**Kick-off: high-level layer palletiser with roller conveyors**

Our customer is a start-up that runs end-of-line packing inside food plants and is paid by the pallet. Its first machines must be earning in users' plants soon, so they should go up from stock parts. We plan 12 a year.

**The work**
- Cases of 400 × 300 mm, up to 300 mm high and 25 kg, arrive single file at 15 a minute.
- They leave in interlocked layers on 1,200 × 1,000 × 144 mm pallets. A layer weighs up to 250 kg. A full pallet weighs up to 1,200 kg gross and stands up to 2.3 m high.
- Empty pallets come from a stack of fifteen, 375 kg, which a truck sets down. Trucks must also be able to put odd pallets on the line.
- Two shifts a day, in a dry hall at 5 to 40 °C.

**What it meets**
- The case conveyor is at 4,400 mm. The site's steel under that end has its top at 3,676 mm. Pallet rollers are at 600 mm.
- The bay is 21 m by 6.5 m, with 5.6 m clear height. The machine may weigh 8 t at most.
- Supply is 400 V three-phase, enough for 21 kW of motors, and air at 6 bar.
- EN 415-4 applies. The site provides the fence and stairs.

**Money and maker**
The build cost should stay under €160,000 a machine. With twelve a year, no part can pay for its own tooling. The maker is a steel fabricator that stocks inch-size bar and tube. Its press brake folds up to 2,500 mm, and its saw takes 6 m lengths.

Please come back with a layout, the drive sizes and an honest list of what remains to be tested.

---

**What the numbers ask**

A full pallet (1,200 kg) and its lifting carriage (taken as 400 kg) weigh 15.7 kN. While a pallet rolls on, nearly all of that can rest on two corners, 7.85 kN each. A layer is ten cases, so 15 cases a minute allow 40 s per layer. I take 0.4 for cases sliding on steel.

**1. Lower the pallet, not the layer**

Cases already arrive at 4,400 mm. A head that carries each layer down to a floor-level pallet would travel up to 3.6 m each way, 18 s at 0.40 m/s, nearly half the time available. A pallet held under a fixed head sinks only 300 mm per layer. Only a pallet change needs the full 3,580 mm: at most 8.9 s down, about 8 s to exchange pallets over 2 m at 0.24 m/s, 14.5 s up, since the last 250 mm are crept at 40 mm/s, 32 s in all.

**2. Hold the carriage at four corners**

A mast on one side would put 11.8 kN × 0.86 m = 10 kN m into its guides. Four posts with a chain in each avoid that moment, and pallets roll straight through. This also lets trucks load the line upstream.

- The posts are folded channels, 344 × 254 × 4.76 mm, about 33 kg/m, with the chains inside. Rolled 260 mm H-sections at 93 kg/m would add 1 t and leave the chains outside.
- Each post is folded in two lengths, joined at 2,220 mm, because of the 2,500 mm brake.
- Only the front posts have tracks, and the carriage has 4 mm of side play, so a slightly untrue tower cannot jam it.
- 16B chain breaks at 60 kN, 7.6 times the worst corner load. Two M10 bolts at each corner level the carriage and take up the chain.

**3. Keep both sides of the hoist in step**

Two 3.7 kW brake gearmotors drive 19-tooth sprockets of 77.2 mm pitch radius. A cross shaft joins them through gear couplings, so the sides stay level without relying on control.

- The 50.8 mm C45 top shafts are loaded worst while a full pallet rolls off over the rear posts. The lift chain then pulls down 135 mm from the post's web, and the chain from the front shaft pulls sideways at 195 mm. Together that is 7.85 kN × 237 mm ÷ 11,300 mm³ = 165 MPa at a keyseat, and about half in motion. C45 yields at 305 MPa or more; fatigue at the keyseat has yet to be worked out.
- A separate brake on the rear top shaft holds 1,900 N m; the load needs 15.7 kN × 77.2 mm = 1,210 N m.
- Four pins prop the carriage for work underneath.

**4. Make ten cases into a layer**

One paddle sends cases to either of two lanes. Metering belts space them, and paired belts at different speeds turn them. Combs reach up between the rollers and push a case aside so that the next comes alongside. Two files of straight cases (600 mm) and one of turned cases (400 mm) make 1,000 mm. The lanes swap parts between layers, which interlocks the load. Queuing cases stand on friction rollers that slip at 6% of the load.

**5. Get the pusher out of the next layer's way**

A blade that goes back and forth blocks the bed for another 3 s, or has to lift over the waiting cases. I carry one bar on two endless chains. It pushes for 2,140 mm, backs the layer while it drops, then returns overhead while the next layer gathers.

The bar is a 44.45 × 4.76 mm tube. At the drive's peak of 3.4 kN it reaches 197 MPa under a whole layer, and about 279 MPa if one case jams at its middle, so it is S355; S235 would bend.

**6. Drop the layer gently**

A one-piece floor would travel 1.4 m and drag the whole layer one way. Two halves move 700 mm each, in 1 s, and open 1,402 mm for a 1,200 mm layer. Ribs only 25.4 mm deep keep the drop to 56 mm. A rib carrying half of one half's load sags about 5 mm, out of 27 mm clearance. The halves are stainless, because sliding cases would wear off paint.

**7. Bring empties in from the side**

Forks hold the stack beside the line and leave the lowest pallet on two chains. These carry it over the rollers, then tip down 40 mm at the lift cylinder. Each fork, a 101.6 × 50.8 mm tube, sees 1.85 kN × 694 mm ÷ 22,400 mm³ = 57 MPa.

**8. Check that every axis pulls enough**

| Axis | Needs, kN | Has, kN |
|---|---|---|
| Hoist | 15.7 | 2 × 680 N m ÷ 77.2 mm = 17.6 |
| Pusher, apron (each) | 250 kg × 0.4 g = 1.0 | 92 N m ÷ 48.2 mm = 1.9 |
| Pallet rollers | 5% of 11.8 = 0.6 | 2.7 |
| Case beds | 6% of 2.45 = 0.15 | 0.4 |
| Metering belt, four cases, friction 0.3 | 0.3 | 0.5 |
| Turning belt | 0.04 | 0.12 |
| Diverter, one case on a 15° ramp | 0.18 | 0.46 |
| Comb | 25 kg × 0.4 g = 0.10 | 0.29 |
| Squaring plate, whole layer off centre | 1.0 | 1.18 |
| Stop blade | 0.26 | 1.18 |
| Dispenser lift | 615 kg × g = 6.0 | 11.3 |
| Transfer lift | about 2.1 | 3.0 |

The forks travel unloaded, with 1.9 kN available.

**9. Feed what moves**

Cables climb a trunk on one front post. The carriage needs only one motor and two sensors, so one flat cable hangs to it in a loop. Hoses to the forks hang the same way. Apart from the hoist's, gearmotors carry their own inverters, which keeps the cabinet small.

**Making**

- Posts, beams, bed sides and most plates: S235, laser-cut and folded where needed. Bed sides stay under 2,500 mm.
- Frames, ties and tracks: sawn inch tube, channel and bar. The 10.35 m base rails are butt-welded from two lengths to suit the saw.
- Drive shafts: ground C45 bar with milled keyseats; those of the metering drums are S235, as they are welded.
- Stub shafts, pulleys and wheel bosses: turned.
- Chain guides: sawn HDPE, those of the transfer milled to a ridge. Squaring pads: routed HDPE.
- Bought: gearmotors, rollers, chains, sprockets, sealed bearings, cylinders, sensors and boxes. Ten identical 0.37 kW motors drive the beds and metering belts.

**Assembly and service**

1. Stand the far tower side; bring in the carriage, top shafts and cross ties, then the near side.
2. Hang the hoist drive, lay the chains and level the carriage.
3. Lower the head on to the posts and add its side squaring plates.
4. Lay the base rails on the site's steel, then the frames and beds.
5. Lower in the pusher frame and shim it.
6. Slide in and splice the floor conveyors.
7. Stand the dispenser and thread the transfer through it.
8. Fit the cables and hoses.

Slots, slides, shims or jack screws take up the long chains, and the levelling bolts the lift chains.

**Check against the brief**

- 15 cases a minute: to be tested. The 32 s pallet change fits inside 40 s before acceleration and settling.
- Case size: met; the lowest thing over their path, the parked pusher bar, is 348 mm above the rollers. Interlocking: to be tested with real cases.
- Pallet size: met; the carriage's guides leave 1,010 mm for 1,000 mm.
- 1,200 kg pallet: to be tested. The hoist has 12% in hand before friction, its thinnest margin. That friction must be calculated before release; if it takes too much, the gearmotors need a higher ratio.
- 250 kg layer and 375 kg stack: to be tested. The forces above suffice if the assumed friction holds.
- 2.3 m load: met; the hoist travels 3.58 m, which brings the load's top down to 2.9 m, under the apron's ribs at 4.35 m.
- Odd pallets by truck: met by the through line, which runs 3.8 m free upstream of the dispenser.
- Interface heights of 4,400, 3,676 and 600 mm: met.
- Bay: met, at 18.2 × 5.5 m and 5.0 m high.
- 8 t: to be weighed. The estimate is 6.5 t and could prove a tenth low.
- 400 V, 21 kW, 6 bar: met; the motors' ratings add up to 20.95 kW.
- Two shifts, 5 to 40 °C: to be tested. Gearmotors are IP55 and bearings sealed, but the life of chains and bearings and the motors' heating at 40 °C aren't shown and need sums first.
- EN 415-4: to be assessed with the site's fence. Seven stop buttons cut torque and vent the air.
- €160,000: not costed. Folded posts, sawn stock, repeated motors and no dedicated tooling serve it; a priced parts list must follow before release.
- Early start from stock parts: open until suppliers give delivery times.
- Weak spot: the pusher bar passes only 6 mm above the squaring plates' low ends, so its chains must be kept tight.
- Weak spot: at the diverter's peak force, a case jammed at one hanger would bend the 4.8 mm paddle (820 N × 50 mm ÷ 96 mm³ = 427 MPa). The drive's torque has to be limited.

design.py (build123d, millimetres) builds the pieces and their assembly, and ends with product, the parts list, where each made piece names the folder of its shop programs. Its other words: bodies: what moves as one, the first standing still; joins: how the copies of a body hold; joints: a tree, each at 0 in the pose drawn; couples: gears, screws, belts and cables; followers: pushed along until they touch; cables: drawn only; order: each copy with the way it comes from, and how far; show: about six seconds of the product at work; stands: false if it is held, hung or bolted down; mounted: what a wall, door or bench holds; carries: the load of its use; yearly: how many are made in a year; spec: the ratings, loads, sizes and flows of such a product; drives: what moves each axis; tools: tool points with their payload. Part 1 of 6:

FILE: design.py
"""High-level layer palletiser: two-lane infeed, layer head, four-post hoist, pallet line and pallet dispenser."""
import math
from collections import defaultdict
from contextlib import contextmanager
from types import SimpleNamespace as Sizes

from build123d import *


X, Y, Z = Vector(1, 0, 0), Vector(0, 1, 0), Vector(0, 0, 1)
NEAR, FAR = SIDES = (-1, 1)
STANDING, HANGING = (Align.CENTER, Align.CENTER, Align.MIN), (Align.CENTER, Align.CENTER, Align.MAX)


def middle(ends):
    return sum(ends) / 2


def span(ends):
    return ends[1] - ends[0]


def roller_places(count, pitch):
    return [(k - (count - 1) / 2) * pitch for k in range(count)]


T2, T3, T5, T6, T8, T10, T13, T16, T19, T25 = 1.9, 3.04, 4.76, 6.35, 7.94, 9.53, 12.7, 15.88, 19.05, 25.4
BEND_R = {T3: 4, T5: 6, T6: 10, T8: 12}
SQ38, SQ44, SQ51, SQ64, SQ76 = (38.1, 38.1, 3.18), (44.45, 44.45, 3.18), (50.8, 50.8, 3.18), (63.5, 63.5, 4.76), (76.2, 76.2, 4.76)
RT51X25, RT76X51, RT102X51 = (50.8, 25.4, 3.18), (76.2, 50.8, 4.76), (101.6, 50.8, 4.76)
RT102X76, RT178X51, RT305X76 = (101.6, 76.2, 6.35), (177.8, 50.8, 4.76), (304.8, 76.2, 4.76)
U51X25, U76X38, L51 = (50.8, 25.4, 6.35), (76.2, 38.1, 6.35), (50.8, 50.8, 4.76)
TRACK, FORK_TRACK = (63.5, 31.75, 6.35), (69.85, 34.925, 9.525)  # channels in which track rollers run
ROLLER_BAR = (19.05, 50.8)  # flat bar that takes the studs of track rollers
DUCT = (152.4, 38.1, 3.18)  # cable duct
SHAFT_D, MID_SHAFT_D, HOIST_SHAFT_D, ROD_D, TIE_D, BOSS_D, IDLER_BOSS_D = 25.4, 38.1, 50.8, 25.4, 25.4, 50, 50.8
SHAFT_HOLE, SHAFT_SLOT, MID_SHAFT_HOLE, MID_SHAFT_SLOT, SOCKET_HOLE, LEAD_IN, SHAFT_LEAD_IN = 40, 30, 52, 42, 24, 1, 0.5

# ---- Bought parts
THREAD = {5: 0.8, 6: 1, 8: 1.25, 10: 1.5, 12: 1.75, 14: 2, 16: 2, 18: 1, 20: 2.5}  # pitches; M18 x 1 is the sensors'
CLEAR = {5: 5.5, 6: 6.6, 8: 9, 10: 11, 12: 13.5, 14: 15.5, 16: 17.5, 20: 22}
HEXAGON = {5: (8, 3.5), 6: (10, 4), 8: (13, 5.3), 10: (16, 6.4), 12: (18, 7.5), 14: (21, 8.8), 16: (24, 10), 20: (30, 12.5)}  # across flats, head height
BOLT_LENGTHS = (10, 12, 16, *range(20, 75, 5))
LOCK_NUT = {5: (4.7, 6.2), 6: (5.2, 7), 8: (6.8, 9.2), 10: (8.4, 11.4), 12: (10.8, 14.4)}  # height of the hexagon, and over the nylon ring
WELD_NUT = {8: (14, 6.5), 14: (22, 11)}  # across flats, height
RIVET_NUT = {6: (9.1, 12, 13.5), 8: (11.1, 14, 15)}  # hole, countersunk head, length when set
STRIP_SCREW, WASHER, THIN_NUT_H = Sizes(d=5, long=50, hole=5.6, head=11.2, key=3), (24, 13, 2.5), 5
COUNTERSINK = {**{hole: head for hole, head, _ in RIVET_NUT.values()}, STRIP_SCREW.hole: STRIP_SCREW.head}
SET_SCREW, RUN_OUT = (6, 6), 5.5  # run-out: pitches that a tapped hole is drilled past its screw
KEYS = {"Hub key": (6.35, 25), "Motor key": (6.35, 70), "Wide key": (9.525, 28), "Hoist hub key": (12.7, 42), "Hoist long key": (12.7, 100)}
CHAIN_10B = Sizes(name="10B-1", pitch=15.875, roller=10.16, inner=9.65, width=19.6, height=14.7, tooth=9.1, kg_m=0.95,
                  bore=SHAFT_D, hub_d=56, hub_l=30, key="Hub key", stand=31, nose=9, sleeve=24, bolt=12)
TRANSFER_10B = Sizes(**{**vars(CHAIN_10B), "stand": CHAIN_10B.stand - T13, "nose": 9.7})
APRON_10B = Sizes(**{**vars(CHAIN_10B), "bore": MID_SHAFT_D, "hub_d": 70, "key": "Wide key"})
LINK = Sizes(pin=5, between=13.4, seat=17, tip=41)  # attachment link, ISO 606 10B; seat and tip are measured from the chain's middle
CHAIN_16B = Sizes(name="16B-1", pitch=25.4, roller=15.88, inner=17.02, width=36.1, height=21.08, tooth=16.2, pin=8.28, between=25.6, kg_m=2.7,
                  bore=HOIST_SHAFT_D, hub_d=95, hub_l=45, key="Hoist hub key", stand=20, nose=15, sleeve=40, bolt=20)
IDLER_SLOT = 13
WHEEL = Sizes(d=50, w=24, gap=1.5, core=30, stud=16, stud_l=18, reach=34)  # reach: from the stud's shoulder to the back of its track
OVERRUN = 8  # from the end of a chain-driven travel to its stop
UNIT_HOLE = 16  # for M14, in the flanged bearing units UCFL205, UCFL208 and UCF210
OVAL_UNIT = Sizes(name="Bearing", bore=SHAFT_D, holes=[(-49.5, 0), (49.5, 0)], ear=31, flange=13, body=68, high=27, ring=38, long=38, bolt=(14, 25))
APRON_UNIT = Sizes(name="Apron bearing", bore=MID_SHAFT_D, holes=[(-72, 0), (72, 0)], ear=31, flange=15, body=100, high=36, ring=53, long=51, bolt=(14, 35))
SQUARE_UNIT = Sizes(name="Hoist bearing", bore=HOIST_SHAFT_D, holes=[(a * 55.5, b * 55.5) for a in SIDES for b in SIDES], ear=32, flange=16, body=112, high=40, ring=64, long=55, bolt=(14, 40))
SMALL_GEAR = Sizes(bore=SHAFT_D, box=120, wide=96, boss=20, boss_d=112, holes=66, screw=8, d=125, long=230, key="Motor key", stub="Short stub")
MID_GEAR = Sizes(bore=SHAFT_D, box=144, wide=112, boss=29, boss_d=116, holes=66, screw=8, d=158, long=260, key="Motor key", stub="Long stub")
BRAKE_GEAR = Sizes(**{**vars(MID_GEAR), "long": 350})
DIVERTER_GEAR = Sizes(**{**vars(SMALL_GEAR), "long": 290})
HOIST_GEAR = Sizes(bore=HOIST_SHAFT_D, box=300, wide=200, boss=5, boss_d=230, holes=136, screw=16, d=215, long=560, key="Hoist long key")
COLLAR, TERMINAL_BOX, STUB_NOSE, STUB_HEAD = 14, (100, 90, 45), 47, (31, 5)
STUB_PLANE = T8 + CHAIN_10B.stand  # from a gearmotor's flange to the chain or belt that its stub drives
AIR_50 = Sizes(bore=50, cap=65, body=106, holes=46.5, screw=8, collar=40, rod=20, out=37, tip=10, brake=0)  # ISO 15552, rod with a female thread
AIR_80 = Sizes(bore=80, cap=95, body=128, holes=72, screw=10, collar=45, rod=25, out=46, tip=0, brake=0)
AIR_160 = Sizes(bore=160, cap=180, body=330, holes=140, screw=16, collar=65, rod=40, out=80, tip=20, brake=150)  # the rod brake is part of the body
AIR_CAP_L, AIR_BAR = 33, 6
RODLESS = Sizes(bore=63, slot=12, side=100, long=1660, feet=1600, slider=(80, 240), holes=50, clevis=48, tongue=(30, 15), float=5)
COMB_SLIDE = Sizes(bore=25, barrel=(690, 60, 50), slider=(175, 90, 22), holes=[(x, y) for x in (-50, 20) for y in (-30, 30)])
BUSH, STOP_RING = Sizes(d=40, long=112, flange=(62, 8), holes=46), (32, 12.2, 16)
BRAKE = Sizes(d=250, high=95, holes=160, hub=90, ear=16)
COUPLING, LOCK_PIN = Sizes(d=110, hub=82, long=110, sleeve=50), Sizes(d=24, hole=25, long=380, head=(40, 20))
SENSOR_L, SENSOR_D, SENSOR_THREAD_L, SENSOR_NUT = 50, 18, 35, (24, 4)
MAIN_BOX, FIELD_BOX, VALVE_ISLAND, STOP_BOX, AIR_UNIT = (440, 125, 110), (300, 110, 70), (300, 56, 70), (72, 72, 60), (200, 60, 90)
DRIVE_BOX, CARRIAGE_BOX, CABLE_CLAMP, CLAMP_SLOT = (400, 140, 110), (160, 70, 60), (50, 50, 120), (10, 30)
BOXES = {"Connector box": MAIN_BOX, "Field box": FIELD_BOX, "Drive box": DRIVE_BOX, "Carriage box": CARRIAGE_BOX, "Valve island": VALVE_ISLAND,
         "Stop button": STOP_BOX, "Air service unit": AIR_UNIT}
BOX_EAR, EARTH_LUG = (24, 4), Sizes(w=12, t=2, long=30, barrel=8, off=70)
CABLE_WAY, EDGE_TRIM = (84, 12), (2, 6)  # side and corner; wall and lip

# ---- Pallet line
LINE_W, LINE_TOP, RAIL_TOP, RAIL_H, RAIL_FLANGE = 1200, 600, 620, 150, 50
RAIL_FOOT, RAIL_IN = RAIL_TOP - RAIL_H, LINE_W / 2 - T5
PALLET_TUBE, PALLET_PITCH, PALLET_TEETH = (76.2, 3.18), 9 * CHAIN_10B.pitch, 15
PALLET_AXLE_Z = LINE_TOP - PALLET_TUBE[0] / 2
HEAD_L, CAP_L, ROLLER_HUB_D, PALLET_AXLE, END_PLAY = 51, 7, 52, (17.5, 22), 1  # the sprocket head and the bearing cap beyond the tube
CHAIN_ROWS = (14.24, 35.24)  # from the inside of the near rail; the cotters of the offset links, 4.1 long, point away from each other
PALLET_TUBE_L = 2 * (RAIL_IN - END_PLAY) - HEAD_L - CAP_L
SECTION_ENDS, SECTION_GAP, LINE_START = 18, 2, 620
LINE_MOTOR_Z, CHAIN_WINDOW, LINE_TIE_L, LINE_TIE_IN, LEG_Y, BRACE_Z = 350, 220, 1170, 290, (LINE_W - RT102X51[1]) / 2, (395, 315)
MOTOR_PLATE, LEG_FOOT, SPLICE = (480, 240, 205), (110, 120), (200, 36)
GUARD_HALF = [(250, 190), (250, 0), (170, -115), (90, -115), (45, -65)]  # about the motor's shaft
GUARD_SCREWS, GUARD_SLOT, GUARD_SLOT_AT, RAIL_SCREW_Z = 220, (70, 8), (170, 30), 500
SECTIONS = [(8, 1, []), (10, 1, [-608, 672]), (10, 0, [-618, 660]), (14, -2, [-920, 355]),
            (14, 0, [-905, 900]), (14, 0, [888])]  # rollers, the motor's place in pitches, and the legs, from each section's middle
CARRIAGE_SECTION = (7, -0.5, [])
RAIL_OF = {7: "Carriage rail", 8: "End rail", 10: "Short rail", 14: "Long rail"}  # by the number of rollers
FLOOR_DUCT_L, FLOOR_DUCT_Y, PALLET_EYE_X, TRANSFER_EYE_Y = 4500, 400, 860, -480

# ---- Tower and hoist
POST_X, TOWER_Y, POST_W, POST_D, POST_LIP, POST_TOP = 67.5 * CHAIN_16B.pitch / 2, 1100, 344, 254, 38, 4400
POST_JOINT_Z = 2220  # a post is folded in two lengths, as the brake takes 2500
TOWER_X, POST_GAP, WEB_Y, LIP_Y = POST_X + POST_W / 2, 2 * POST_X - POST_W, TOWER_Y - T5, TOWER_Y - POST_D
SIDE_TIE_Z, SIDE_TIE_Y = (170, 2370, 2605), 1025
CROSS_TIES, TIE_PLATE_H, LIP_SCREW = [(-POST_X - 92, 130), (POST_X + 92, 130), (-POST_X - 105, 4078)], 70, 147
CHAIN_COVER, CHAIN_COVER_TOP = (230, 315), 4245
CLEAT, BACKING, BRAKE_PLATE = (100, 190, 300), 150, 260
TRUNK, TRUNK_TOP, TRUNK_Y = (139.7, 228.6, 3.18), 3780, -978
TRUNK_X, MAIN_BOX_Z, AIR_UNIT_Z, TRUNK_WAYS = -TOWER_X - TRUNK[0] / 2, 520, 1100, (860, 1320)
TOP_SHAFT_Z, LIFT_GUIDE_Z, HOIST_TEETH, GUIDE_TEETH, LIFT_PITCHES = 4140, 241, 19, 12, 331
IDLER_STAY_W, IDLER_STAY_Y, SOLE_WINDOW = 90, 1000, (120, 46)
YOKE, YOKE_PIN_Z = Sizes(bar=(88, 20), tongue=24, pin=14, nose=10, bolts=32, bolt=(10, 140)), (328, 476)  # the two ends of a lift chain
LIFT_CHAIN_SPAN = ((LIFT_PITCHES - HOIST_TEETH) * CHAIN_16B.pitch + span(YOKE_PIN_Z)) / 2
LIFT_IDLER_Z = TOP_SHAFT_Z - LIFT_CHAIN_SPAN
LINK_CHAIN_Y, LIFT_CHAIN_Y, MOTOR_CHAIN_Y = 900, 960, 1020  # the chain that pulls hardest runs next to the bearing
HOIST_DRIVE_Z, HOIST_DRIVE_SPAN, CHEEK, CHEEK_Z = 4030, 17.5 * CHAIN_16B.pitch, (428, 434, 40, 60), 4091  # cheek: long, high, rear and front flange
CHEEK_Y, CHEEK_SCREW_PITCH = TOWER_Y - 20, 110
HOIST_DRIVE_X = -POST_X - math.sqrt(HOIST_DRIVE_SPAN ** 2 - (TOP_SHAFT_Z - HOIST_DRIVE_Z) ** 2)
MOTOR_BASE_X, MOTOR_BASE_Y, MOTOR_WEB_Y, MOTOR_WEB = -TOWER_X - T3 - T13, (LIP_Y + 10, CHEEK_Y + CHEEK[2]), 980, (125, 150)
MOTOR_BASE_BOLTS, MOTOR_SHIM, COUPLING_Y, HOIST_STUB_END = (65, 185), (180, 50), 690, 1065
DRIVE_WINDOW, DRIVE_WINDOW_Z, LINK_WINDOW = (52, 60), (4015, 4175), (50, 220)
CHAIN_RAIL, CHAIN_RAIL_RAMP, JACK = (38.1, 50.8, 1200), 50, Sizes(d=12, long=200, deep=30, pitch=450)
HOIST_TRACK_Z, HOIST_TRAVEL, HOIST_SIDE_PLAY, STOP_BUTTON_Z = (345, 4064), 3580, 4, (1070, 1650)
HOIST_SWITCHES = {"hoist low": -20, "hoist slow": HOIST_TRAVEL - 230, "hoist high": HOIST_TRAVEL + 20, "hoist limit": HOIST_TRAVEL + 28,
                  "hoist low limit": -32}  # over the lowered lug
HOIST_SWITCH_REACH = 4.5  # beyond the post's web, so that the lug is seen at either end of the side play
CHAIN_EYE_Z, LOCK_PIN_Y, LOCK_PIN_Z, HOIST_STOP = 1400, 885, (335, 2050), (90, 45, 160)  # pins: stowed, and in use; stop: reach, nose, root
ARM_Y, ARM_L, ARM_Z, CARRIAGE_BEAM_X, SKIRT_L = 778, 1800, RAIL_FOOT - RT102X76[0] / 2, 400, 1000
LIFT_BAR, LIFT_LUG_L, LIFT_ANCHOR, BUFFER, BUFFER_X = (76.2, 50.8), 110, (96, 60), (70, 60), 250
LIFT_BAR_END = WEB_Y - WHEEL.reach - HOIST_SIDE_PLAY
LIFT_BAR_L = LIFT_BAR_END - ARM_Y - RT102X76[1] / 2
PALLET_GUIDE, CARRIAGE_EYE_X = Sizes(long=1000, wide=45, nose=4, taper=250), 360  # the guides leave 1010 for a pallet of 1000
LOOP_X, LOOP_Y = 150, (ARM_Y + SIDE_TIE_Y) / 2  # the carriage's travelling cable
SKIRT_FOOT = RAIL_FOOT - RT102X76[0] - RT178X51[0]
BUFFER_POST_L = SKIRT_FOOT - BUFFER[1] - OVERRUN

# ---- Head
DECK_Z = 4400
HEAD_BEAM, HEAD_BEAM_X, HEAD_WAY = (170, 220), (-1150, 1350), (60, 110)  # cable way: from the beam's end, from its web
PLATE_Y = TOWER_Y - HEAD_BEAM[0]  # outside of the nose plates
FRONT_BEAM, FRONT_BEAM_X, FRONT_BEAM_TOP = (95, 225, 38), -1565, 4610  # deep, high, bevel
NOSE = [(-140, -50), (140, -50), (300, 125), (300, 345), (100, 345), (100, 475), (-20, 475), (-20, 585), (-140, 585)]  # about the apron shaft
BRIDGE, BRIDGE_TOP, BRIDGE_SLOTS = (230, 45), 4735, (14, 125)
HEAD_BOX_X, HEAD_BOX_Z, HEAD_ISLAND_X = -780, 4535, -1499
STRAP, STRAP_X = (60, 280), (-965, 490)
APRON_TOP, APRON_L, APRON_TRAVEL, APRON_RIBS, APRON_WHEELS = 4380, 698, 700, (60, 350, 640), (120, 580)
APRON_TRACK_Y, APRON_TRACK_L, HANGER_X, HANGER_L = 840, 2860, (-600, 600, 1200), 200
HANGER_PAD_X, HANGER_PAD_W = (HANGER_X[1] - 20, POST_GAP / 2 + 20), 150
APRON_Y, APRON_WHEEL_Z = APRON_TRACK_Y - WHEEL.reach, APRON_TOP - T3 - ROLLER_BAR[1] / 2
TRACK_PLAY = (TRACK[0] - 2 * TRACK[2] - WHEEL.d) / 2
APRON_SHAFT_X, APRON_SHAFT_Z, APRON_MOTOR_RISE, APRON_CHAIN_Y = -1330, 4275, 13.5 * CHAIN_10B.pitch, 740
APRON_IDLER_X, APRON_GUIDE_X, IDLER_ANGLE, IDLER_ANGLE_L = APRON_SHAFT_X + 160.5 * CHAIN_10B.pitch, (960, 1070), (64, 90), 400
APRON_DRIVE_Y, APRON_ANCHOR_Y = PLATE_Y - STUB_PLANE, APRON_CHAIN_Y - LINK.seat - T10 / 2
IDLER_ANGLE_TOP = APRON_WHEEL_Z + TRACK_PLAY - TRACK[0] / 2
DEAD_PLATE_X, DEAD_PLATE_LIP = (680, 1448), 75
FUNNEL_BAR, FUNNEL = (6.35, 50.8), [(690, 692), (1440, 828)]  # leads a layer in between the open squaring plates
BLADE_STRIP, GLIDE_TAPE, GLIDE_TAPE_Y = (15.875, 15.875, 1600), (700, 50, 3), 300
SQUARE_BRACKET, SQUARE_AXIS, BRACKET_SCREW = (260, 125, 400), 70, 210  # foot, upright, width; the cylinder's height over the foot
GUIDE_SPAN, GUIDE_ROD_L, SQUARE_TRAVEL = 300, 340, 200
SQUARE_PLATES, SQUARE_SIDE_Y, SQUARE_FRONT_X = {"Front": (800, 150, T8), "Side": (1180, 150, T13)}, 750, -845  # they close to 5 inside a 1000 x 1200 layer
SQUARE_TAIL_X, SQUARE_TAIL = 240, (-89, -31)  # a side plate's ends are low, and the pusher's bar passes over them
PAD_SCREWS = {"Front": [(x, s * 45) for x in roller_places(3, 330) for s in SIDES],
              "Side": [(s * x, y) for x, y in ((218, 45), (218, -60), (540, -60)) for s in SIDES]}
PUSHER_RIM = [(250, 4438), (2910, 4438), (2910, 4956), (1020, 4956), (250, 4550)]
PUSHER_WINDOWS = [[(1775, 4590), (2525, 4590), (2525, 4840), (1775, 4840)], [(600, 4620), (960, 4620), (960, 4810)]]
PUSHER_HOLES = [(1600, 4700), (1600, 4780), (2630, 4620), (2630, 4700)]
PUSHER_TABS, PUSHER_TAB, PUSHER_TIES = (1690, 2480), (130, 170), [(1700, 4875), (2650, 4875)]
PUSHER_SHAFT_X, PUSHER_SHAFT_Z, PUSHER_Z, PUSHER_IDLER_X, PUSHER_TOP_Z = 1080, 4850, 4472, (342, 540, 2845), 4895
PUSHER_SNUBS = [(980, 4862), (1180, PUSHER_TOP_Z)]  # between them the chain dips round 142 degrees of the driver
PUSHER_PADS, BEAM_PAD_L, TAB_SHIM_H, PUSHER_Y = (441, 1100), 260, 50, PLATE_Y - T3  # shims fill the play to the head and to the layer bed
PUSHER_HOME, PUSHER_TRAVEL, PUSHER_TUBE, STRIP, STRIP_X, TOP_STRIP_X = 2760, 2140, (44.45, 4.76), (46, 16), (600, 2790), (1240, 2790)
PUSHER_CHAIN_Y, PUSHER_LUG, PUSHER_RIB_L = PUSHER_Y - STUB_PLANE, Sizes(d=52, link=40, tail=26), 330
PUSHER_PARK_Z, LAYER_EYE_X, LAYER_EYE_Z, PUSHER_BUTTON = 4770, (1540, 2700), 4530, (1250, 4700)
STOP_X, STOP_BLADE_X, STOP_W, STOP_TRAVEL, STOP_PLATE = 1560, 1465, 1700, 80, (230, 400)

# ---- Infeed
BASE_Y, BASE_TOP, BASE_END, BASE_CHANNEL, BASE_PADS = 932, 3800, 11390, (114.3, 50.8, 6.35), (1990, 4860, 7520, 10530)
BASE_L = (BASE_END - TOWER_X - T10) / 2  # the saw takes 6000, so two lengths are butt-welded
BASE_PAD, BASE_PLATE, FOOT_PLATE = (220, 160), (120, 210), (150, 100)
BED_FOOT, BED_FLANGE, BED_SCREW, BED_MOTOR_Z, BED_TIE_Z = 4105, 38, 22, 4185, 4220
TRESTLE_X, SHORT_LEG_X, SUB_RAIL_X = (1690, 2690, 8150, 9830), (3655, 5940), (3200, 6790)
BEARER_X, BEARER_L = (3250, 3700, 3800, 4065, 4330, 4485, 5035, 5380, 6500, 6740), 2130
CASE_HEAD, CASE_AXLE, CASE_SPINDLE, RIB_BELT, PULLEY_D, PULLEY_RIM, PULLEY_GROOVE = (36, 39), 11, 16, (2, 9), 84, (88, 16), 12
PJ = Sizes(ribs=4, pitch=2.34, angle=40, deep=2.2, root=0.5)  # grooves for a ribbed belt, ISO 9982
BELT_ROWS = [STUB_PLANE - T5 - 12 * k for k in (2, 1, 0)]  # from the inside of the drive side; the last is the motor's
LAYER_BED = Sizes(name="Layer bed", kind="Wide", rollers=33, pitch=50.8, d=48, w=2 * (PUSHER_Y - T8 - T3), motor=457, ties=(-680, 0, 780), belt="Short rib belt", button=-230)
ROW_BED = Sizes(**{**vars(LAYER_BED), "name": "Row bed", "rollers": 11, "motor": -50, "ties": (-240, 250), "button": None})
COMB_BED = Sizes(name="Comb bed", kind="Comb", rollers=8, pitch=82.55, d=48, w=760, motor=-100, ties=(-300, 305), belt="Comb rib belt", button=None)
LANE_BED = Sizes(name="Lane", kind="Lane", rollers=32, pitch=76.2, d=48, w=400, motor=-190, ties=(-1170, 230, 1170), belt="Long rib belt", button=1020)
LAYER_BED_X, ROW_BED_X, COMB_BED_X, LANE_X, LANE_Y = 2328, 3450, 4065, 9082, 620
LANE_BED_X = [LANE_X + s * LANE_BED.rollers * LANE_BED.pitch / 2 for s in SIDES]
COMB_HOME, COMB_TRAVEL, COMB_BACK, COMB_FINGER, COMB_LEDGE = 925, 500, (40, 4345), (19, 4470), 120  # back and finger: width and top
COMB_FOOT_L, COMB_FOOT_TOP = 135, BED_FOOT + COMB_SLIDE.barrel[2] + COMB_SLIDE.slider[2] + T10
COMB_HOOD, COMB_SLOT, COMB_SLOT_AT = (45, 4490), (150, 16), (150, 4325)  # hood: width and underside
ROW_HOOD, ROW_SKIRT_Z = (60, 150), (3950, 4080)  # hood: width and drop
CASE_EYE_Z, EYE_POST, EYE_POST_Z, COUNT_EYE_X, COMB_EYE_X, ROW_EYE_X, BED_BUTTON_Z = 4450, 40, (4245, 4475), 5095, 3775, 3310, 4200
DRUM_D, DRUM_W, BELT_T, BELT_W = 76.2, (COMB_BED.w - 2 * T5 - T13) / 2, 3, 350
DRUM_Z, SLIDER_TIE_Z = DECK_Z - BELT_T - DRUM_D / 2, DECK_Z - BELT_T - T3 - TIE_D / 2
DISC_D, DISC_BORE, SIDE_ARCH = DRUM_D - 2 * PALLET_TUBE[1] - 0.2, SHAFT_D + 0.1, 165
TURNER_X, TURNER_SPAN, METER_X, METER_SPAN, BELT_SIDE_END, SLIDER_END = 4760, 630, 5885, 1385, 45, 50
TAKE_UP, TAKE_UP_IN, TAKE_UP_SCREW, TAKE_UP_SLOT = (19.05, 25.4, 30), 36, (8, 65), (-18, 30)  # the tail drum goes 11 in and 19 out
GUIDE_BAR, GUIDE_Z, GUIDE_X, SHORT_GUIDE_END = (6.35, 76.2), 4475, (6720, 11480), 10230
GUIDE_POST, GUIDE_POST_Z, GUIDE_POST_X = (44.45, T10), (4260, 4545), [x + u for x, first in zip(LANE_BED_X, (-648, -325)) for u in (first, 810)]
PORTAL_X, PORTAL_TOP, TABLE_X, TABLE_LIP, TABLE_SCREW, SLIDE_SHEET = (10245, 11195), 4870, (10030, 11080), 80, 470, (910, 470)
TABLE_TOP, SLIDE_RAMP = DECK_Z - 1, Sizes(angle=15, land=0.2)  # a diverted case steps down on to the table, and down from the slide sheet
PORTAL_MID, PORTAL_UNDER = sum(PORTAL_X) / 2, PORTAL_TOP - RT76X51[1]
PORTAL_TRACK_Y, PORTAL_TRACK_HALF, DIVERTER_Y, DIVERTER_RANGE, DIVERTER_SPAN = (-645, 890), 505, 600, (-1065, 195), 103.5 * CHAIN_10B.pitch
DIVERTER_DRIVE_X, DIVERTER_DRIVE_Y = -150, -810
TROLLEY_L, TROLLEY_WHEEL, TROLLEY_Y, DIVERTER_ANCHOR, DIVERTER_LINK_Y = 180, 60, -45, (31.75, 15.875, 80), -45
PADDLE, PADDLE_TOP, PADDLE_HANGER_X, PORTAL_PLATE = (880, 100), 4520, 420, (160, 215)
DIVERTER_Z = PORTAL_UNDER - TRACK[0] / 2 - TRACK_PLAY
PADDLE_HANGER_L = DIVERTER_Z - SQ38[0] / 2 - PADDLE_TOP
INFEED_DUCT_X, INFEED_ISLAND_Y, INFEED_BOX_X = (2100, 11230), -450, (4800, METER_X, 9200)

# ---- Pallet dispenser and transfer; x is measured from the dispenser's middle
DISPENSER_X, MAST_Y = -1986, 2593
COLUMN_X, COLUMN_TOP, FLOOR_ANGLE, FLOOR_ANGLE_Y = 757, 1040, (76.2, 127, 6.35), (1820, 3500)
MAST_X, MAST, MAST_TOP, MAST_TRAY_H = 546, (90, 285), 2180, 65
FASCIA, FASCIA_SCREWS, MAST_HOLES = (2 * MAST_X - 24, 145), (485, 45), Sizes(d=22, edge=45, z=(1800, 2000))
KNEE, KNEE_L = [(0, 0), (0, 55), (-65, 120), (MAST_X - COLUMN_X, 120)], 250
COLUMN_TIES, BACK_PANEL_Z, FLOOR_PLATE, FLOOR_PLATE_AT = [(2480, 110), (2700, 190)], (1250, 2160), (1420, 300), (-1385, 1950)
STACK_GUIDE, STACK_Y, STACK_Z, STANDOFF_X, STANDOFF_Z = [(420, 0), (625, 0), (625, 145), (695, 215)], 2845, (810, 2835), 490, (1350, 2080)
ANGLE_FEET, MAST_BOX_Z, MAST_BUTTON = (-500, 0, 760), 1720, (2680, 1520)
PANEL_WINDOW_X, PANEL_WINDOW_Z = 220, (1450, 2000)  # hose ways
LIFT_X, LIFT_RANGE, LIFT_WHEEL_Z, LIFT_CYLINDER_Y = 430, (-330, 70), (1480, 1880), 2625
LIFT_BEAM, LIFT_TOP_BEAM, SECOND_PALLET = 50.8, (152.4, 38.1, 3.18), -200  # here the forks stand midway in the openings of the second pallet
LIFT_SIDE = [(2096, 980), (2720, 980), (2720, 1930), (2480, 1930), (2480, 1800), (2096, 1430)]
LIFT_WINDOW = [(2136, 1135), (2480, 1135), (2480, 1745), (2136, 1413)]
FORK_RAIL, FORK_RAIL_Y, FORK_RAIL_TOP = (45, 150), (800, 2730), 1130
FORK_X, FORK_Y, FORK_TIP, FORK_TRAVEL = 180, (2150, 3930), 60, 1150
CROSSHEAD_Y, CROSSHEAD_L, CROSSHEAD_TUBES, RODLESS_Y = 2410, 620, (2220, 2600), 1640
CROSSHEAD_X, CROSSHEAD_Z = LIFT_X - T5 - WHEEL.reach - (FORK_TRACK[2] - TRACK[2]), FORK_RAIL_TOP - FORK_RAIL[1] / 2
STRAND_X, STRAND_Z, STRAND_IDLER_Y, STRAND_JOINT_Y = 488, 545, -450, 1430
STRAND_Y = (STRAND_IDLER_Y, STRAND_IDLER_Y + 276.5 * CHAIN_10B.pitch)  # the cross shaft lies level with the chains, not under them
IDLER_SLIDE, SLIDE_SCREWS, SLIDE_TRAVEL = (170, 40), (65, 110), 20
STRAND_IN = STRAND_X + CHAIN_10B.stand
STRAND_FRONT = [(-510, 492), (650, 492), (700, 300), (STRAND_JOINT_Y, 300), (STRAND_JOINT_Y, 578), (-510, 578)]
STRAND_REAR = [(STRAND_JOINT_Y, 430), (3740, 430), (3790, 360), (3965, 360), (4010, 460), (4010, 600), (3893, 600), (3885, 578), (STRAND_JOINT_Y, 578)]
STRAND_TIES, STRAND_BED_Y, WEAR_STRIP, STRAND_NOTCH = [(1050, 360), (2250, 460), (3650, 460)], (-290, 3870), (44.45, 9.5), (76, 134)
PIVOT_Y, PIVOT_Z, PIVOT_X = 3850, 400, STRAND_IN + T8 + 3
STRAND_LEG = [(-400, 0), (-340, 0), (-50, 300), (-50, 0), (50, 0), (50, 340), (75, 360), (75, 440), (-75, 440), (-75, 340)]
LIFT_STAND, TRANSFER_LIFT = (390, 160), 40  # the pallet clears the conveyor's rail by 17
LIFT_STAND_H = STRAND_TIES[0][1] - SQ51[0] / 2 - AIR_80.out + T6


def square(pitch):
    return [(a * pitch / 2, b * pitch / 2) for a in SIDES for b in SIDES]


def section_length(rollers):
    return rollers * PALLET_PITCH + SECTION_ENDS


def pitch_radius(chain, teeth):
    return chain.pitch / 2 / math.sin(math.pi / teeth)


def motor_roller(bed):
    """Which roller of a bed stands over its motor."""
    return round(bed.motor / bed.pitch + (bed.rollers - 1) / 2)


# ---- Chains: each runs anticlockwise round its sprockets (x, y, teeth); one that lies outside the loop has its teeth negative
(R15, R16, R19), HOIST_R = [pitch_radius(CHAIN_10B, teeth) for teeth in (15, 16, 19)], pitch_radius(CHAIN_16B, HOIST_TEETH)
FEED_16 = 16 * CHAIN_10B.pitch / 360  # chain that passes a 16-tooth guide sprocket in one degree
CHAINS = {
    "Roller chain": (CHAIN_10B, [(0, 0, PALLET_TEETH), (PALLET_PITCH, 0, PALLET_TEETH)]),
    "Line drive chain": (CHAIN_10B, [(0, 0, 19), *[(s * PALLET_PITCH / 2, PALLET_AXLE_Z - LINE_MOTOR_Z, PALLET_TEETH) for s in (1, -1)]]),
    "Lift chain": (CHAIN_16B, [(0, 0, HOIST_TEETH), (0, -LIFT_CHAIN_SPAN, HOIST_TEETH),
                               (HOIST_R - pitch_radius(CHAIN_16B, GUIDE_TEETH), LIFT_GUIDE_Z - TOP_SHAFT_Z, GUIDE_TEETH)]),
    "Link chain": (CHAIN_16B, [(0, 0, HOIST_TEETH), (2 * POST_X, 0, HOIST_TEETH)]),
    "Hoist drive chain": (CHAIN_16B, [(0, 0, HOIST_TEETH), (-POST_X - HOIST_DRIVE_X, TOP_SHAFT_Z - HOIST_DRIVE_Z, HOIST_TEETH)]),
    "Apron chain": (CHAIN_10B, [(0, 0, 19), (APRON_GUIDE_X[1] - APRON_SHAFT_X, R16 - R19, 16), (APRON_IDLER_X - APRON_SHAFT_X, 0, 19),
                                (APRON_GUIDE_X[0] - APRON_SHAFT_X, R19 - R16, 16)]),
    "Apron drive chain": (CHAIN_10B, [(0, 0, 19), (0, APRON_MOTOR_RISE, 19)]),
    "Pusher chain": (CHAIN_10B, [(x - PUSHER_SHAFT_X, z - PUSHER_SHAFT_Z, teeth) for x, z, teeth in [
        (PUSHER_SHAFT_X, PUSHER_SHAFT_Z, -19), (*PUSHER_SNUBS[0], 15), *zip(PUSHER_IDLER_X, [PUSHER_Z + r for r in (R19, R16, R15)], (19, 16, 15)),
        (PUSHER_IDLER_X[2], PUSHER_TOP_Z, 15), (*PUSHER_SNUBS[1], 15)]]),
    "Diverter chain": (CHAIN_10B, [(0, 0, 19), (130, R16 - R19, 16), (DIVERTER_SPAN, 0, 19)]),
    "Transfer chain": (CHAIN_10B, [(0, 0, 15), (-span(STRAND_Y), 0, 15)]),
}

# Holes, keyseats and attachment links, in each piece's own coordinates: the layout enters one for every screw, key and link that it places
SCREW_HOLES, KEYSEATS, CHAIN_LINKS = defaultdict(set), defaultdict(set), defaultdict(set)


# ======== Sketches and features that many pieces share ========

def tube(w, h, wall):
    with BuildSketch(mode=Mode.PRIVATE) as section:
        RectangleRounded(w, h, 2 * wall)
        RectangleRounded(w - 2 * wall, h - 2 * wall, wall, mode=Mode.SUBTRACT)
    return section.sketch


def pipe(d, wall=0):
    with BuildSketch(mode=Mode.PRIVATE) as section:
        Circle(d / 2)
        if wall:
            Circle(d / 2 - wall, mode=Mode.SUBTRACT)
    return section.sketch


def outline(corners, radius=0):
    with BuildSketch(mode=Mode.PRIVATE) as shape:
        Polygon(*corners, align=None)
        if radius:
            fillet(shape.vertices(), radius)
    return shape.sketch


def channel(w, h, wall):
    """Its back lies on the x axis, and its flanges point to +y."""
    return outline([(-w / 2, 0), (w / 2, 0), (w / 2, h), (w / 2 - wall, h), (w / 2 - wall, wall), (wall - w / 2, wall), (wall - w / 2, h), (-w / 2, h)])


def angle(w, h, wall):
    return outline([(0, 0), (w, 0), (w, wall), (wall, wall), (wall, h), (0, h)])


def folded(corners, t):
    """The section of a sheet that is bent at these corners; the metal lies to the left of the line."""
    line = [Vector(*corner) for corner in corners]
    left = [Z.cross((b - a).normalized()) for a, b in zip(line, line[1:])]
    pairs = list(zip([left[0], *left], [*left, left[-1]]))
    inner = [point + (a + b) * (t / (1 + a.dot(b))) for point, (a, b) in zip(line, pairs)]
    with BuildSketch(mode=Mode.PRIVATE) as section:
        Polygon(*[(p.X, p.Y) for p in line + inner[::-1]], align=None)
        for k in range(1, len(line) - 1):
            turns_left = pairs[k][0].cross(pairs[k][1]).Z > 0
            for point, outside in ((line[k], turns_left), (inner[k], not turns_left)):
                fillet(section.vertices().sort_by_distance(point)[0], BEND_R[t] + t * outside)
    return section.sketch


def folded_channel(flange, high, t):
    """Its web hangs from the origin, and its flanges point to +x."""
    return folded([(flange, 0), (0, 0), (0, -high), (flange, -high)], t)


def tangents(wheels):
    """For each wheel (x, y, radius) of a loop: the angle at which the strand leaves it."""
    return [math.atan2(yb - ya, xb - xa) + math.asin((ra - rb) / math.hypot(xb - xa, yb - ya)) - math.pi / 2
            for (xa, ya, ra), (xb, yb, rb) in zip(wheels, wheels[1:] + wheels[:1])]


def on_wheel(wheel, turn, out=0):
    return Vector(wheel[0] + (wheel[2] + out) * math.cos(turn), wheel[1] + (wheel[2] + out) * math.sin(turn))


def wrap(wheels, k):
    leaves, sense = tangents(wheels), math.copysign(1, wheels[k][2])
    return sense * ((sense * (leaves[k] - leaves[k - 1]) + 1e-6) % math.tau - 1e-6)


def band(wheels, inside, outside):
    """A closed band round the wheels, between two distances from their rims."""
    wheels = [wheel for k, wheel in enumerate(wheels) if abs(wrap(wheels, k)) > 0.01]
    leaves = tangents(wheels)
    with BuildSketch(mode=Mode.PRIVATE) as loop:
        for out, mode in ((outside, Mode.ADD), (inside, Mode.SUBTRACT)):
            with BuildLine():
                for k, wheel in enumerate(wheels):
                    Line(on_wheel(wheels[k - 1], leaves[k - 1], out), on_wheel(wheel, leaves[k - 1], out))
                    ThreePointArc(*[on_wheel(wheel, leaves[k - 1] + share * wrap(wheels, k), out) for share in (0, 0.5, 1)])
            make_face(mode=mode)
    return loop.sketch


def chain_pins(chain, sprockets):
    """Where the rollers lie, for each sprocket: along the strand that comes to it, and in its gaps."""
    wheels = [(x, y, pitch_radius(chain, teeth)) for x, y, teeth in sprockets]
    leaves, steps = tangents(wheels), [math.tau / teeth for _, _, teeth in sprockets]
    for k, wheel in enumerate(wheels):
        turn = leaves[k - 1]
        start, end = on_wheel(wheels[k - 1], turn), on_wheel(wheel, turn)
        link = (end - start).normalized() * chain.pitch
        gap = math.ceil(turn / steps[k] - 1e-4)
        first = start + link * (math.ceil(turn / steps[k - 1] - 1e-4) - turn / steps[k - 1])
        last = end + link * (gap - 1 - turn / steps[k])
        links = round((last - first).length / chain.pitch)
        yield ([first + (last - first) * (n / links) for n in range(links + 1)],
               [on_wheel(wheel, n * steps[k]) for n in range(gap, math.ceil((turn + wrap(wheels, k)) / steps[k] - 1e-4))])


def sprocket_teeth(chain, teeth):
    """A gap points to +x. The flanks are straight"""
    r, seat, corners = pitch_radius(chain, teeth), chain.roller / 2 + 0.05, []
    half = [(r - seat, 0.45 * seat), (r - 0.35 * seat, 1.02 * seat), (r + 0.6 * seat, 1.5 * seat)]
    for k in range(teeth):
        corners += [Vector(u, v).rotate(Axis.Z, 360 * k / teeth) for u, v in [*[(u, -v) for u, v in half[::-1]], *half]]
    return outline([(corner.X, corner.Y) for corner in corners])


def hexagon(across_flats):
    with BuildSketch(mode=Mode.PRIVATE) as shape:
        RegularPolygon(across_flats / 2, 6, major_radius=False)
    return shape.sketch


def screw_holes(piece):
    """Clearance holes, tapped holes and seats of rivet nuts, for the screws that pass through this piece or end in it."""
    patterns = defaultdict(list)
    for seat, way, d, depth in sorted(SCREW_HOLES[piece]):
        patterns[d, depth + 0.1].append(Plane(seat, z_dir=way).offset(0.1).location)
    for (d, depth), places in patterns.items():
        with Locations(*places):
            Cylinder(d / 2, depth, align=HANGING, mode=Mode.SUBTRACT)
            if d in COUNTERSINK:
                Cone(1, COUNTERSINK[d] / 2 + 0.1, COUNTERSINK[d] / 2 - 0.9, align=HANGING, mode=Mode.SUBTRACT)


def keyseat_floor(d, w):
    """ANSI B17.1: the seat is half the key deep at its sides."""
    return math.sqrt(d ** 2 - w ** 2) / 2 - w / 2


def keyseats(piece, d):
    for z, key in sorted(KEYSEATS[piece]):
        w, length = KEYS[key]
        with BuildSketch(Plane((keyseat_floor(d, w), 0, z), Z, X), mode=Mode.PRIVATE) as seat:
            SlotOverall(length, w)
        extrude(seat.sketch, w, mode=Mode.SUBTRACT)


def line_shaft(piece, d, start, end):
    """One length of ground shafting, with a lead-in at each end."""
    r, c = d / 2, SHAFT_LEAD_IN
    revolve(Plane.YZ * outline([(0, start), (r - c, start), (r, start + c), (r, end - c), (r - c, end), (0, end)]), Axis.Z)
    keyseats(piece, d)


def set_screw_hole(bore, z):
    with Locations(Plane((0, 0, z), z_dir=Y).location):
        Cylinder(SET_SCREW[0] / 2, 2 * bore, align=STANDING, mode=Mode.SUBTRACT)


def keyed_bore(bore, key, screw_z):
    w = KEYS[key][0]
    Hole(bore / 2)
    Box(keyway_floor(bore, w), w, 1000, align=(Align.MIN, Align.CENTER, Align.CENTER), mode=Mode.SUBTRACT)
    set_screw_hole(bore, screw_z)


def keyway_floor(bore, w):
    return keyseat_floor(bore, w) + w + 0.13  # ANSI B17.1


def cross_holes(d, axis, *places, depth=40):
    with Locations(*[Plane(place, z_dir=axis).location for place in places]):
        Cylinder(d / 2, depth, mode=Mode.SUBTRACT)


def cut_outs(size, *places):
    with Locations(*places):
        Box(*size, mode=Mode.SUBTRACT)


def take_up_slot(plane, travel=CHAIN_10B.pitch, wide=IDLER_SLOT):
    """The bolt at the plane's origin can be drawn along its x, to tighten a chain."""
    with BuildSketch(plane, mode=Mode.PRIVATE) as slot:
        with Locations((travel / 2 - 1, 0)):
            SlotCenterToCenter(travel + 2, wide)
    extrude(slot.sketch, T13, both=True, mode=Mode.SUBTRACT)


def cable_way(out=0):
    with BuildSketch(mode=Mode.PRIVATE) as way:
        RectangleRounded(*[CABLE_WAY[0] + 2 * out] * 2, CABLE_WAY[1] + out)
    return way.sketch


def axle_holes(height, *places, axle=CASE_AXLE):
    with BuildSketch(Plane((0, height, 0), Z, X), mode=Mode.PRIVATE) as holes:
        with Locations(*[(place, 0) for place in places]):
            add(hexagon(axle + 0.3))
    extrude(holes.sketch, 20, both=True, mode=Mode.SUBTRACT)


# ======== Made pieces: pallet line ========

def conveyor_rail(piece, rollers):
    """A channel with its flanges inward; the lower one is cut away where a drive chain dips to its motor."""
    extrude(folded_channel(RAIL_FLANGE, RAIL_H, T5), (section_length(rollers) - SECTION_GAP) / 2, both=True)
    motors = {motor for count, motor, _ in [*SECTIONS, CARRIAGE_SECTION] if count == rollers}
    cut_outs((3 * RAIL_FLANGE, 28, CHAIN_WINDOW), *[(0, -RAIL_H, motor * PALLET_PITCH) for motor in motors])
    axle_holes(PALLET_AXLE_Z - RAIL_TOP, *roller_places(rollers, PALLET_PITCH), axle=PALLET_AXLE[0])
    screw_holes(piece)


def make_carriage_rail():
    with BuildPart() as p:
        conveyor_rail("Carriage rail", CARRIAGE_SECTION[0])
    return p.part


def make_end_rail():
    with BuildPart() as p:
        conveyor_rail("End rail", SECTIONS[0][0])
    return p.part


def make_short_rail():
    with BuildPart() as p:
        conveyor_rail("Short rail", SECTIONS[1][0])
    return p.part


def make_long_rail():
    with BuildPart() as p:
        conveyor_rail("Long rail", SECTIONS[3][0])
    return p.part


def make_notched_rail():
    with BuildPart() as p:
        extrude(folded_channel(RAIL_FLANGE, RAIL_H, T5), (section_length(SECTIONS[3][0]) - SECTION_GAP) / 2, both=True)
        centre = -LINE_START - section_length(SECTIONS[3][0]) / 2 - DISPENSER_X
        cut_outs((3 * RAIL_FLANGE, 2 * STRAND_NOTCH[1], STRAND_NOTCH[0]), *[(0, 0, centre + s * 3.5 * PALLET_PITCH) for s in SIDES])  # for the transfer
        axle_holes(PALLET_AXLE_Z - RAIL_TOP, *roller_places(SECTIONS[3][0], PALLET_PITCH), axle=PALLET_AXLE[0])
        screw_holes("Notched rail")
    return p.part


def make_rail_doubler():
    with BuildPart() as p:
        extrude(tube(*RT102X51), (span(SECTIONS[3][2]) - RT102X51[0]) / 2, both=True)  # bridges the notches
        screw_holes("Rail doubler")
    return p.part


def make_line_tie():
    with BuildPart() as p:
        extrude(channel(*U51X25), LINE_TIE_L / 2, both=True)
        screw_holes("Line tie")
    return p.part


def make_line_leg():
    with BuildPart() as p:
        extrude(tube(*RT102X51), (RAIL_FOOT - T6) / 2, both=True)
        screw_holes("Line leg")
    return p.part


def make_leg_brace():
    with BuildPart() as p:
        extrude(angle(*L51), LINE_W / 2 - 5, both=True)
        screw_holes("Leg brace")
    return p.part


def make_leg_foot():
    with BuildPart() as p:
        Box(*LEG_FOOT, T6)
        cross_holes(CLEAR[12], Z, (0, LEG_FOOT[1] / 2 - 25, 0))  # M12 floor anchor
    return p.part


def make_splice_plate():
    with BuildPart() as p:
        Box(*SPLICE, T8)
        screw_holes("Splice plate")
    return p.part


def make_motor_plate():
    with BuildPart() as p:
        (wide, narrow, high), top = MOTOR_PLATE, RAIL_FOOT + T5 - LINE_MOTOR_Z
        extrude(outline([(wide / 2, top), (-wide / 2, top), (-narrow / 2, top - high), (narrow / 2, top - high)]), T8 / 2, both=True)
        Hole(SHAFT_HOLE / 2)
        screw_holes("Motor plate")
    return p.part


def make_drive_guard():
    with BuildPart() as p:
        with BuildSketch():
            add(outline([*[(-x, y) for x, y in GUARD_HALF], *GUARD_HALF[::-1]], 25))
            with Locations(*[(s * GUARD_SLOT_AT[0], GUARD_SLOT_AT[1]) for s in SIDES]):
                SlotOverall(*GUARD_SLOT, mode=Mode.SUBTRACT)
        extrude(amount=T3 / 2, both=True)
        screw_holes("Drive guard")
    return p.part


def make_floor_duct():
    with BuildPart() as p:
        extrude(channel(*DUCT), FLOOR_DUCT_L / 2, both=True)
        cross_holes(CLEAR[8], Y, *[(0, 0, z) for z in roller_places(3, 2000)])  # M8 floor anchors
    return p.part


# ======== Made pieces: tower ========

def post_section():
    half = [(POST_D, POST_W / 2 - POST_LIP), (POST_D, POST_W / 2), (0, POST_W / 2)]
    return folded([*half, *[(x, -y) for x, y in half[::-1]]], T5)


def make_lower_post():
    with BuildPart() as p:
        extrude(post_section(), (POST_JOINT_Z - T19) / 2, both=True)
        screw_holes("Lower post")
    return p.part


def make_upper_post():
    with BuildPart() as p:
        ends = (POST_JOINT_Z, POST_TOP - T16)
        extrude(post_section(), span(ends) / 2, both=True)
        cross_holes(HOIST_SHAFT_D + 15, X, (0, 0, TOP_SHAFT_Z - middle(ends)))
        cut_outs((LINK_WINDOW[0], 2 * POST_W, LINK_WINDOW[1]), (TOWER_Y - LINK_CHAIN_Y, 0, TOP_SHAFT_Z - middle(ends)))
        cut_outs((DRIVE_WINDOW[0], 2 * POST_W, DRIVE_WINDOW[1]), *[(TOWER_Y - MOTOR_CHAIN_Y, 0, z - middle(ends)) for z in DRIVE_WINDOW_Z])
        screw_holes("Upper post")
    return p.part


def make_post_sole():
    with BuildPart() as p:
        Box(POST_W, POST_D, T19)
        cross_holes(CLEAR[20], Z, *[(s * 110, 60, 0) for s in SIDES])  # M20 floor anchors
        with BuildSketch(), Locations((0, TOWER_Y - POST_D / 2 - LIFT_CHAIN_Y)):
            RectangleRounded(*SOLE_WINDOW, 10)  # the lift chain dips into it
        extrude(amount=T19, both=True, mode=Mode.SUBTRACT)
    return p.part


def make_post_cap():
    with BuildPart() as p:
        with BuildSketch():
            Rectangle(POST_W, POST_D)
            RectangleRounded(180, 210, 20, mode=Mode.SUBTRACT)  # gives a way to the sprockets
        extrude(amount=T16 / 2, both=True)
        screw_holes("Post cap")
    return p.part


def make_foot_cleat():
    with BuildPart() as p:
        foot, high, long = CLEAT
        extrude(folded([(0, high), (0, 0), (foot, 0)], T8), long / 2, both=True)
        cut_outs((40, high, long / 2), (0, high, 0))
        cross_holes(CLEAR[20], Y, *[(0.65 * foot, 0, s * long / 3) for s in SIDES])  # M20 floor anchors
        screw_holes("Foot cleat")
    return p.part


def make_side_tie():
    with BuildPart() as p:
        extrude(tube(*RT76X51), POST_GAP / 2, both=True)
        screw_holes("Side tie")
    return p.part


def make_cross_tie():
    with BuildPart() as p:
        extrude(tube(*SQ51), LIP_Y - T8, both=True)
    return p.part


def make_tie_plate():
    with BuildPart() as p:
        Box(POST_W, TIE_PLATE_H, T8)
        screw_holes("Tie plate")
    return p.part


def make_chain_cover():
    with BuildPart() as p:
        extrude(folded_channel(*CHAIN_COVER, T5), POST_GAP / 2, both=True)
        screw_holes("Chain cover")
    return p.part


def make_cable_trunk():
    """It is butt-welded from two lengths, so that the one with the windows fits the router's table"""
    with BuildPart() as p:
        extrude(tube(*TRUNK), POST_JOINT_Z - T19)
        for z in TRUNK_WAYS:
            extrude(Plane((0, TRUNK[1] / 2, z - T19), X, Y) * cable_way(), T13, both=True, mode=Mode.SUBTRACT)
        screw_holes("Cable trunk")
    return p.part


def make_upper_trunk():
    with BuildPart() as p:
        extrude(tube(*TRUNK), TRUNK_TOP - POST_JOINT_Z)
    return p.part


def make_hoist_track():
    with BuildPart() as p:
        extrude(channel(*TRACK), span(HOIST_TRACK_Z) / 2, both=True)
    return p.part


def make_hoist_stop():
    with BuildPart() as p:
        reach, nose, root = HOIST_STOP
        extrude(outline([(0, 0), (reach, 0), (reach, nose), (0, root)]), T25 / 2, both=True)
        screw_holes("Hoist stop")
    return p.part


def make_idler_boss():
    with BuildPart() as p:
        Cylinder(IDLER_BOSS_D / 2, WEB_Y - LIFT_CHAIN_Y - CHAIN_16B.stand, align=STANDING)
        screw_holes("Idler boss")
    return p.part


def make_idler_stay():
    """It ties the end of the bottom idler's boss down to the post's sole"""
    with BuildPart() as p:
        with BuildSketch():
            Circle(IDLER_STAY_W / 2)
            Rectangle(IDLER_STAY_W, LIFT_IDLER_Z - T19, align=(Align.CENTER, Align.MAX))
        extrude(amount=T10 / 2, both=True)
        Hole(IDLER_BOSS_D / 2 + 0.1)
    return p.part


def make_backing_plate():
    with BuildPart() as p:
        with BuildSketch():
            RectangleRounded(BACKING, BACKING, 12)
        extrude(amount=T19 / 2, both=True)
        Hole(HOIST_SHAFT_D / 2 + 5)
        screw_holes("Backing plate")
    return p.part


def make_brake_plate():
    with BuildPart() as p:
        with BuildSketch():
            RectangleRounded(BRAKE_PLATE, BRAKE_PLATE, 12)
        extrude(amount=T25 / 2, both=True)
        Hole(HOIST_SHAFT_D / 2 + 10)
        screw_holes("Brake plate")
    return p.part

def make_front_top_shaft():
    with BuildPart() as p:
        line_shaft("Front top shaft", HOIST_SHAFT_D, -TOWER_Y, TOWER_Y)
    return p.part


def make_rear_top_shaft():
    """It is the longer at the near end too, so that the shafts enter their bearings one after the other."""
    with BuildPart() as p:
        line_shaft("Rear top shaft", HOIST_SHAFT_D, -TOWER_Y - T19, TOWER_Y + T25 + BRAKE.high + COLLAR)
    return p.part


def make_hoist_stub():
    with BuildPart() as p:
        line_shaft("Hoist stub", HOIST_SHAFT_D, COUPLING_Y + 2, HOIST_STUB_END)
    return p.part


def make_hoist_cross_shaft():
    with BuildPart() as p:
        line_shaft("Hoist cross shaft", MID_SHAFT_D, 2 - COUPLING_Y, COUPLING_Y - 2)
    return p.part


def make_motor_shim():
    with BuildPart() as p:
        with BuildSketch():
            Rectangle(*MOTOR_SHIM)
            with Locations((0, -MOTOR_SHIM[1] / 2)), GridLocations(2 * MOTOR_BASE_BOLTS[0], 0, 2, 1):
                SlotCenterToCenter(MOTOR_SHIM[1], CLEAR[12], rotation=90, mode=Mode.SUBTRACT)
        extrude(amount=T3 / 2, both=True)
    return p.part


def make_chain_rail():
    """It carries the slack strand of a link chain, and is jacked up as the chain wears"""
    wide, high, long = CHAIN_RAIL
    ramp = high / 2 * math.tan(math.radians(CHAIN_RAIL_RAMP))
    with BuildPart() as p:
        extrude(Plane.YZ * outline([(-high / 2, -long / 2 - ramp), (high / 2, ramp - long / 2), (high / 2, long / 2 - ramp), (-high / 2, long / 2 + ramp)]), wide / 2, both=True)
        screw_holes("Chain rail")
    return p.part


def make_motor_base():
    with BuildPart() as p:
        with Locations((middle(MOTOR_BASE_Y) - MOTOR_CHAIN_Y, 0)):
            Box(span(MOTOR_BASE_Y), CHEEK[1], T13)
        cut_outs((*DRIVE_WINDOW, 20), *[(0, z - CHEEK_Z, 0) for z in DRIVE_WINDOW_Z])
        screw_holes("Motor base")
    return p.part


def make_motor_web():
    with BuildPart() as p:
        (nose, root), reach = MOTOR_WEB, MOTOR_BASE_X - HOIST_DRIVE_X
        extrude(outline([(-nose, -nose), (reach, -root), (reach, root), (-nose, nose)]), T8 / 2, both=True)
        Hole(HOIST_SHAFT_D / 2 + 10)
        screw_holes("Motor web")
    return p.part


def drive_cheek(hand):
    """It guards the drive chain."""
    long, high, rear, front = CHEEK
    extrude(folded([(T5, -rear), (T5, 0), (long, 0), (long, front)], T5), high / 2, both=True)
    cross_holes(HOIST_SHAFT_D + 10, Y, (MOTOR_BASE_X - HOIST_DRIVE_X, 0, hand * (HOIST_DRIVE_Z - CHEEK_Z)))


def make_far_drive_cheek():
    with BuildPart() as p:
        drive_cheek(FAR)
        screw_holes("Far drive cheek")
    return p.part


def make_near_drive_cheek():
    with BuildPart() as p:
        drive_cheek(NEAR)
        screw_holes("Near drive cheek")
    return p.part


# ======== Made pieces: hoist carriage ========

def make_carriage_arm():
    with BuildPart() as p:
        extrude(tube(*RT102X76), ARM_L / 2, both=True)
        screw_holes("Carriage arm")
    return p.part


def make_arm_cap():
    """It keeps the arm's end in shape, where the lift bar bears on its wall"""
    high, wide, wall = RT102X76
    with BuildPart() as p:
        with BuildSketch():
            RectangleRounded(high - wall, wide - wall, 1.5 * wall)
        extrude(amount=T6 / 2, both=True)
    return p.part


def make_carriage_beam():
    with BuildPart() as p:
        extrude(tube(*RT102X76), ARM_Y - RT102X76[1] / 2, both=True)
        screw_holes("Carriage beam")
    return p.part


def make_carriage_skirt():
    with BuildPart() as p:
        extrude(tube(*RT178X51), SKIRT_L / 2, both=True)
        screw_holes("Carriage skirt")
    return p.part


def make_buffer_post():
    with BuildPart() as p:
        Box(*LIFT_BAR, BUFFER_POST_L)
        screw_holes("Buffer post")
    return p.part


def make_lift_bar():
    with BuildPart() as p:
        Box(*LIFT_BAR, LIFT_BAR_L)
        screw_holes("Lift bar")
    return p.part


def make_lift_lug():
    with BuildPart() as p:
        Box(*ROLLER_BAR, LIFT_LUG_L)
        screw_holes("Lift lug")
    return p.part


def make_lift_anchor():
    """A fork that hangs on the two anchor bolts; the origin lies on the chain's line."""
    with BuildPart() as p:
        with BuildSketch():
            with Locations((0, HOIST_R - LIFT_BAR[0] / 2)):
                Rectangle(*LIFT_ANCHOR, align=(Align.CENTER, Align.MAX))
            with Locations((0, CHAIN_16B.height / 2 + 4)):
                RectangleRounded(CHAIN_16B.width + 4, LIFT_ANCHOR[1], 4, align=(Align.CENTER, Align.MAX), mode=Mode.SUBTRACT)
        extrude(amount=T13 / 2, both=True)
        screw_holes("Lift anchor")
    return p.part
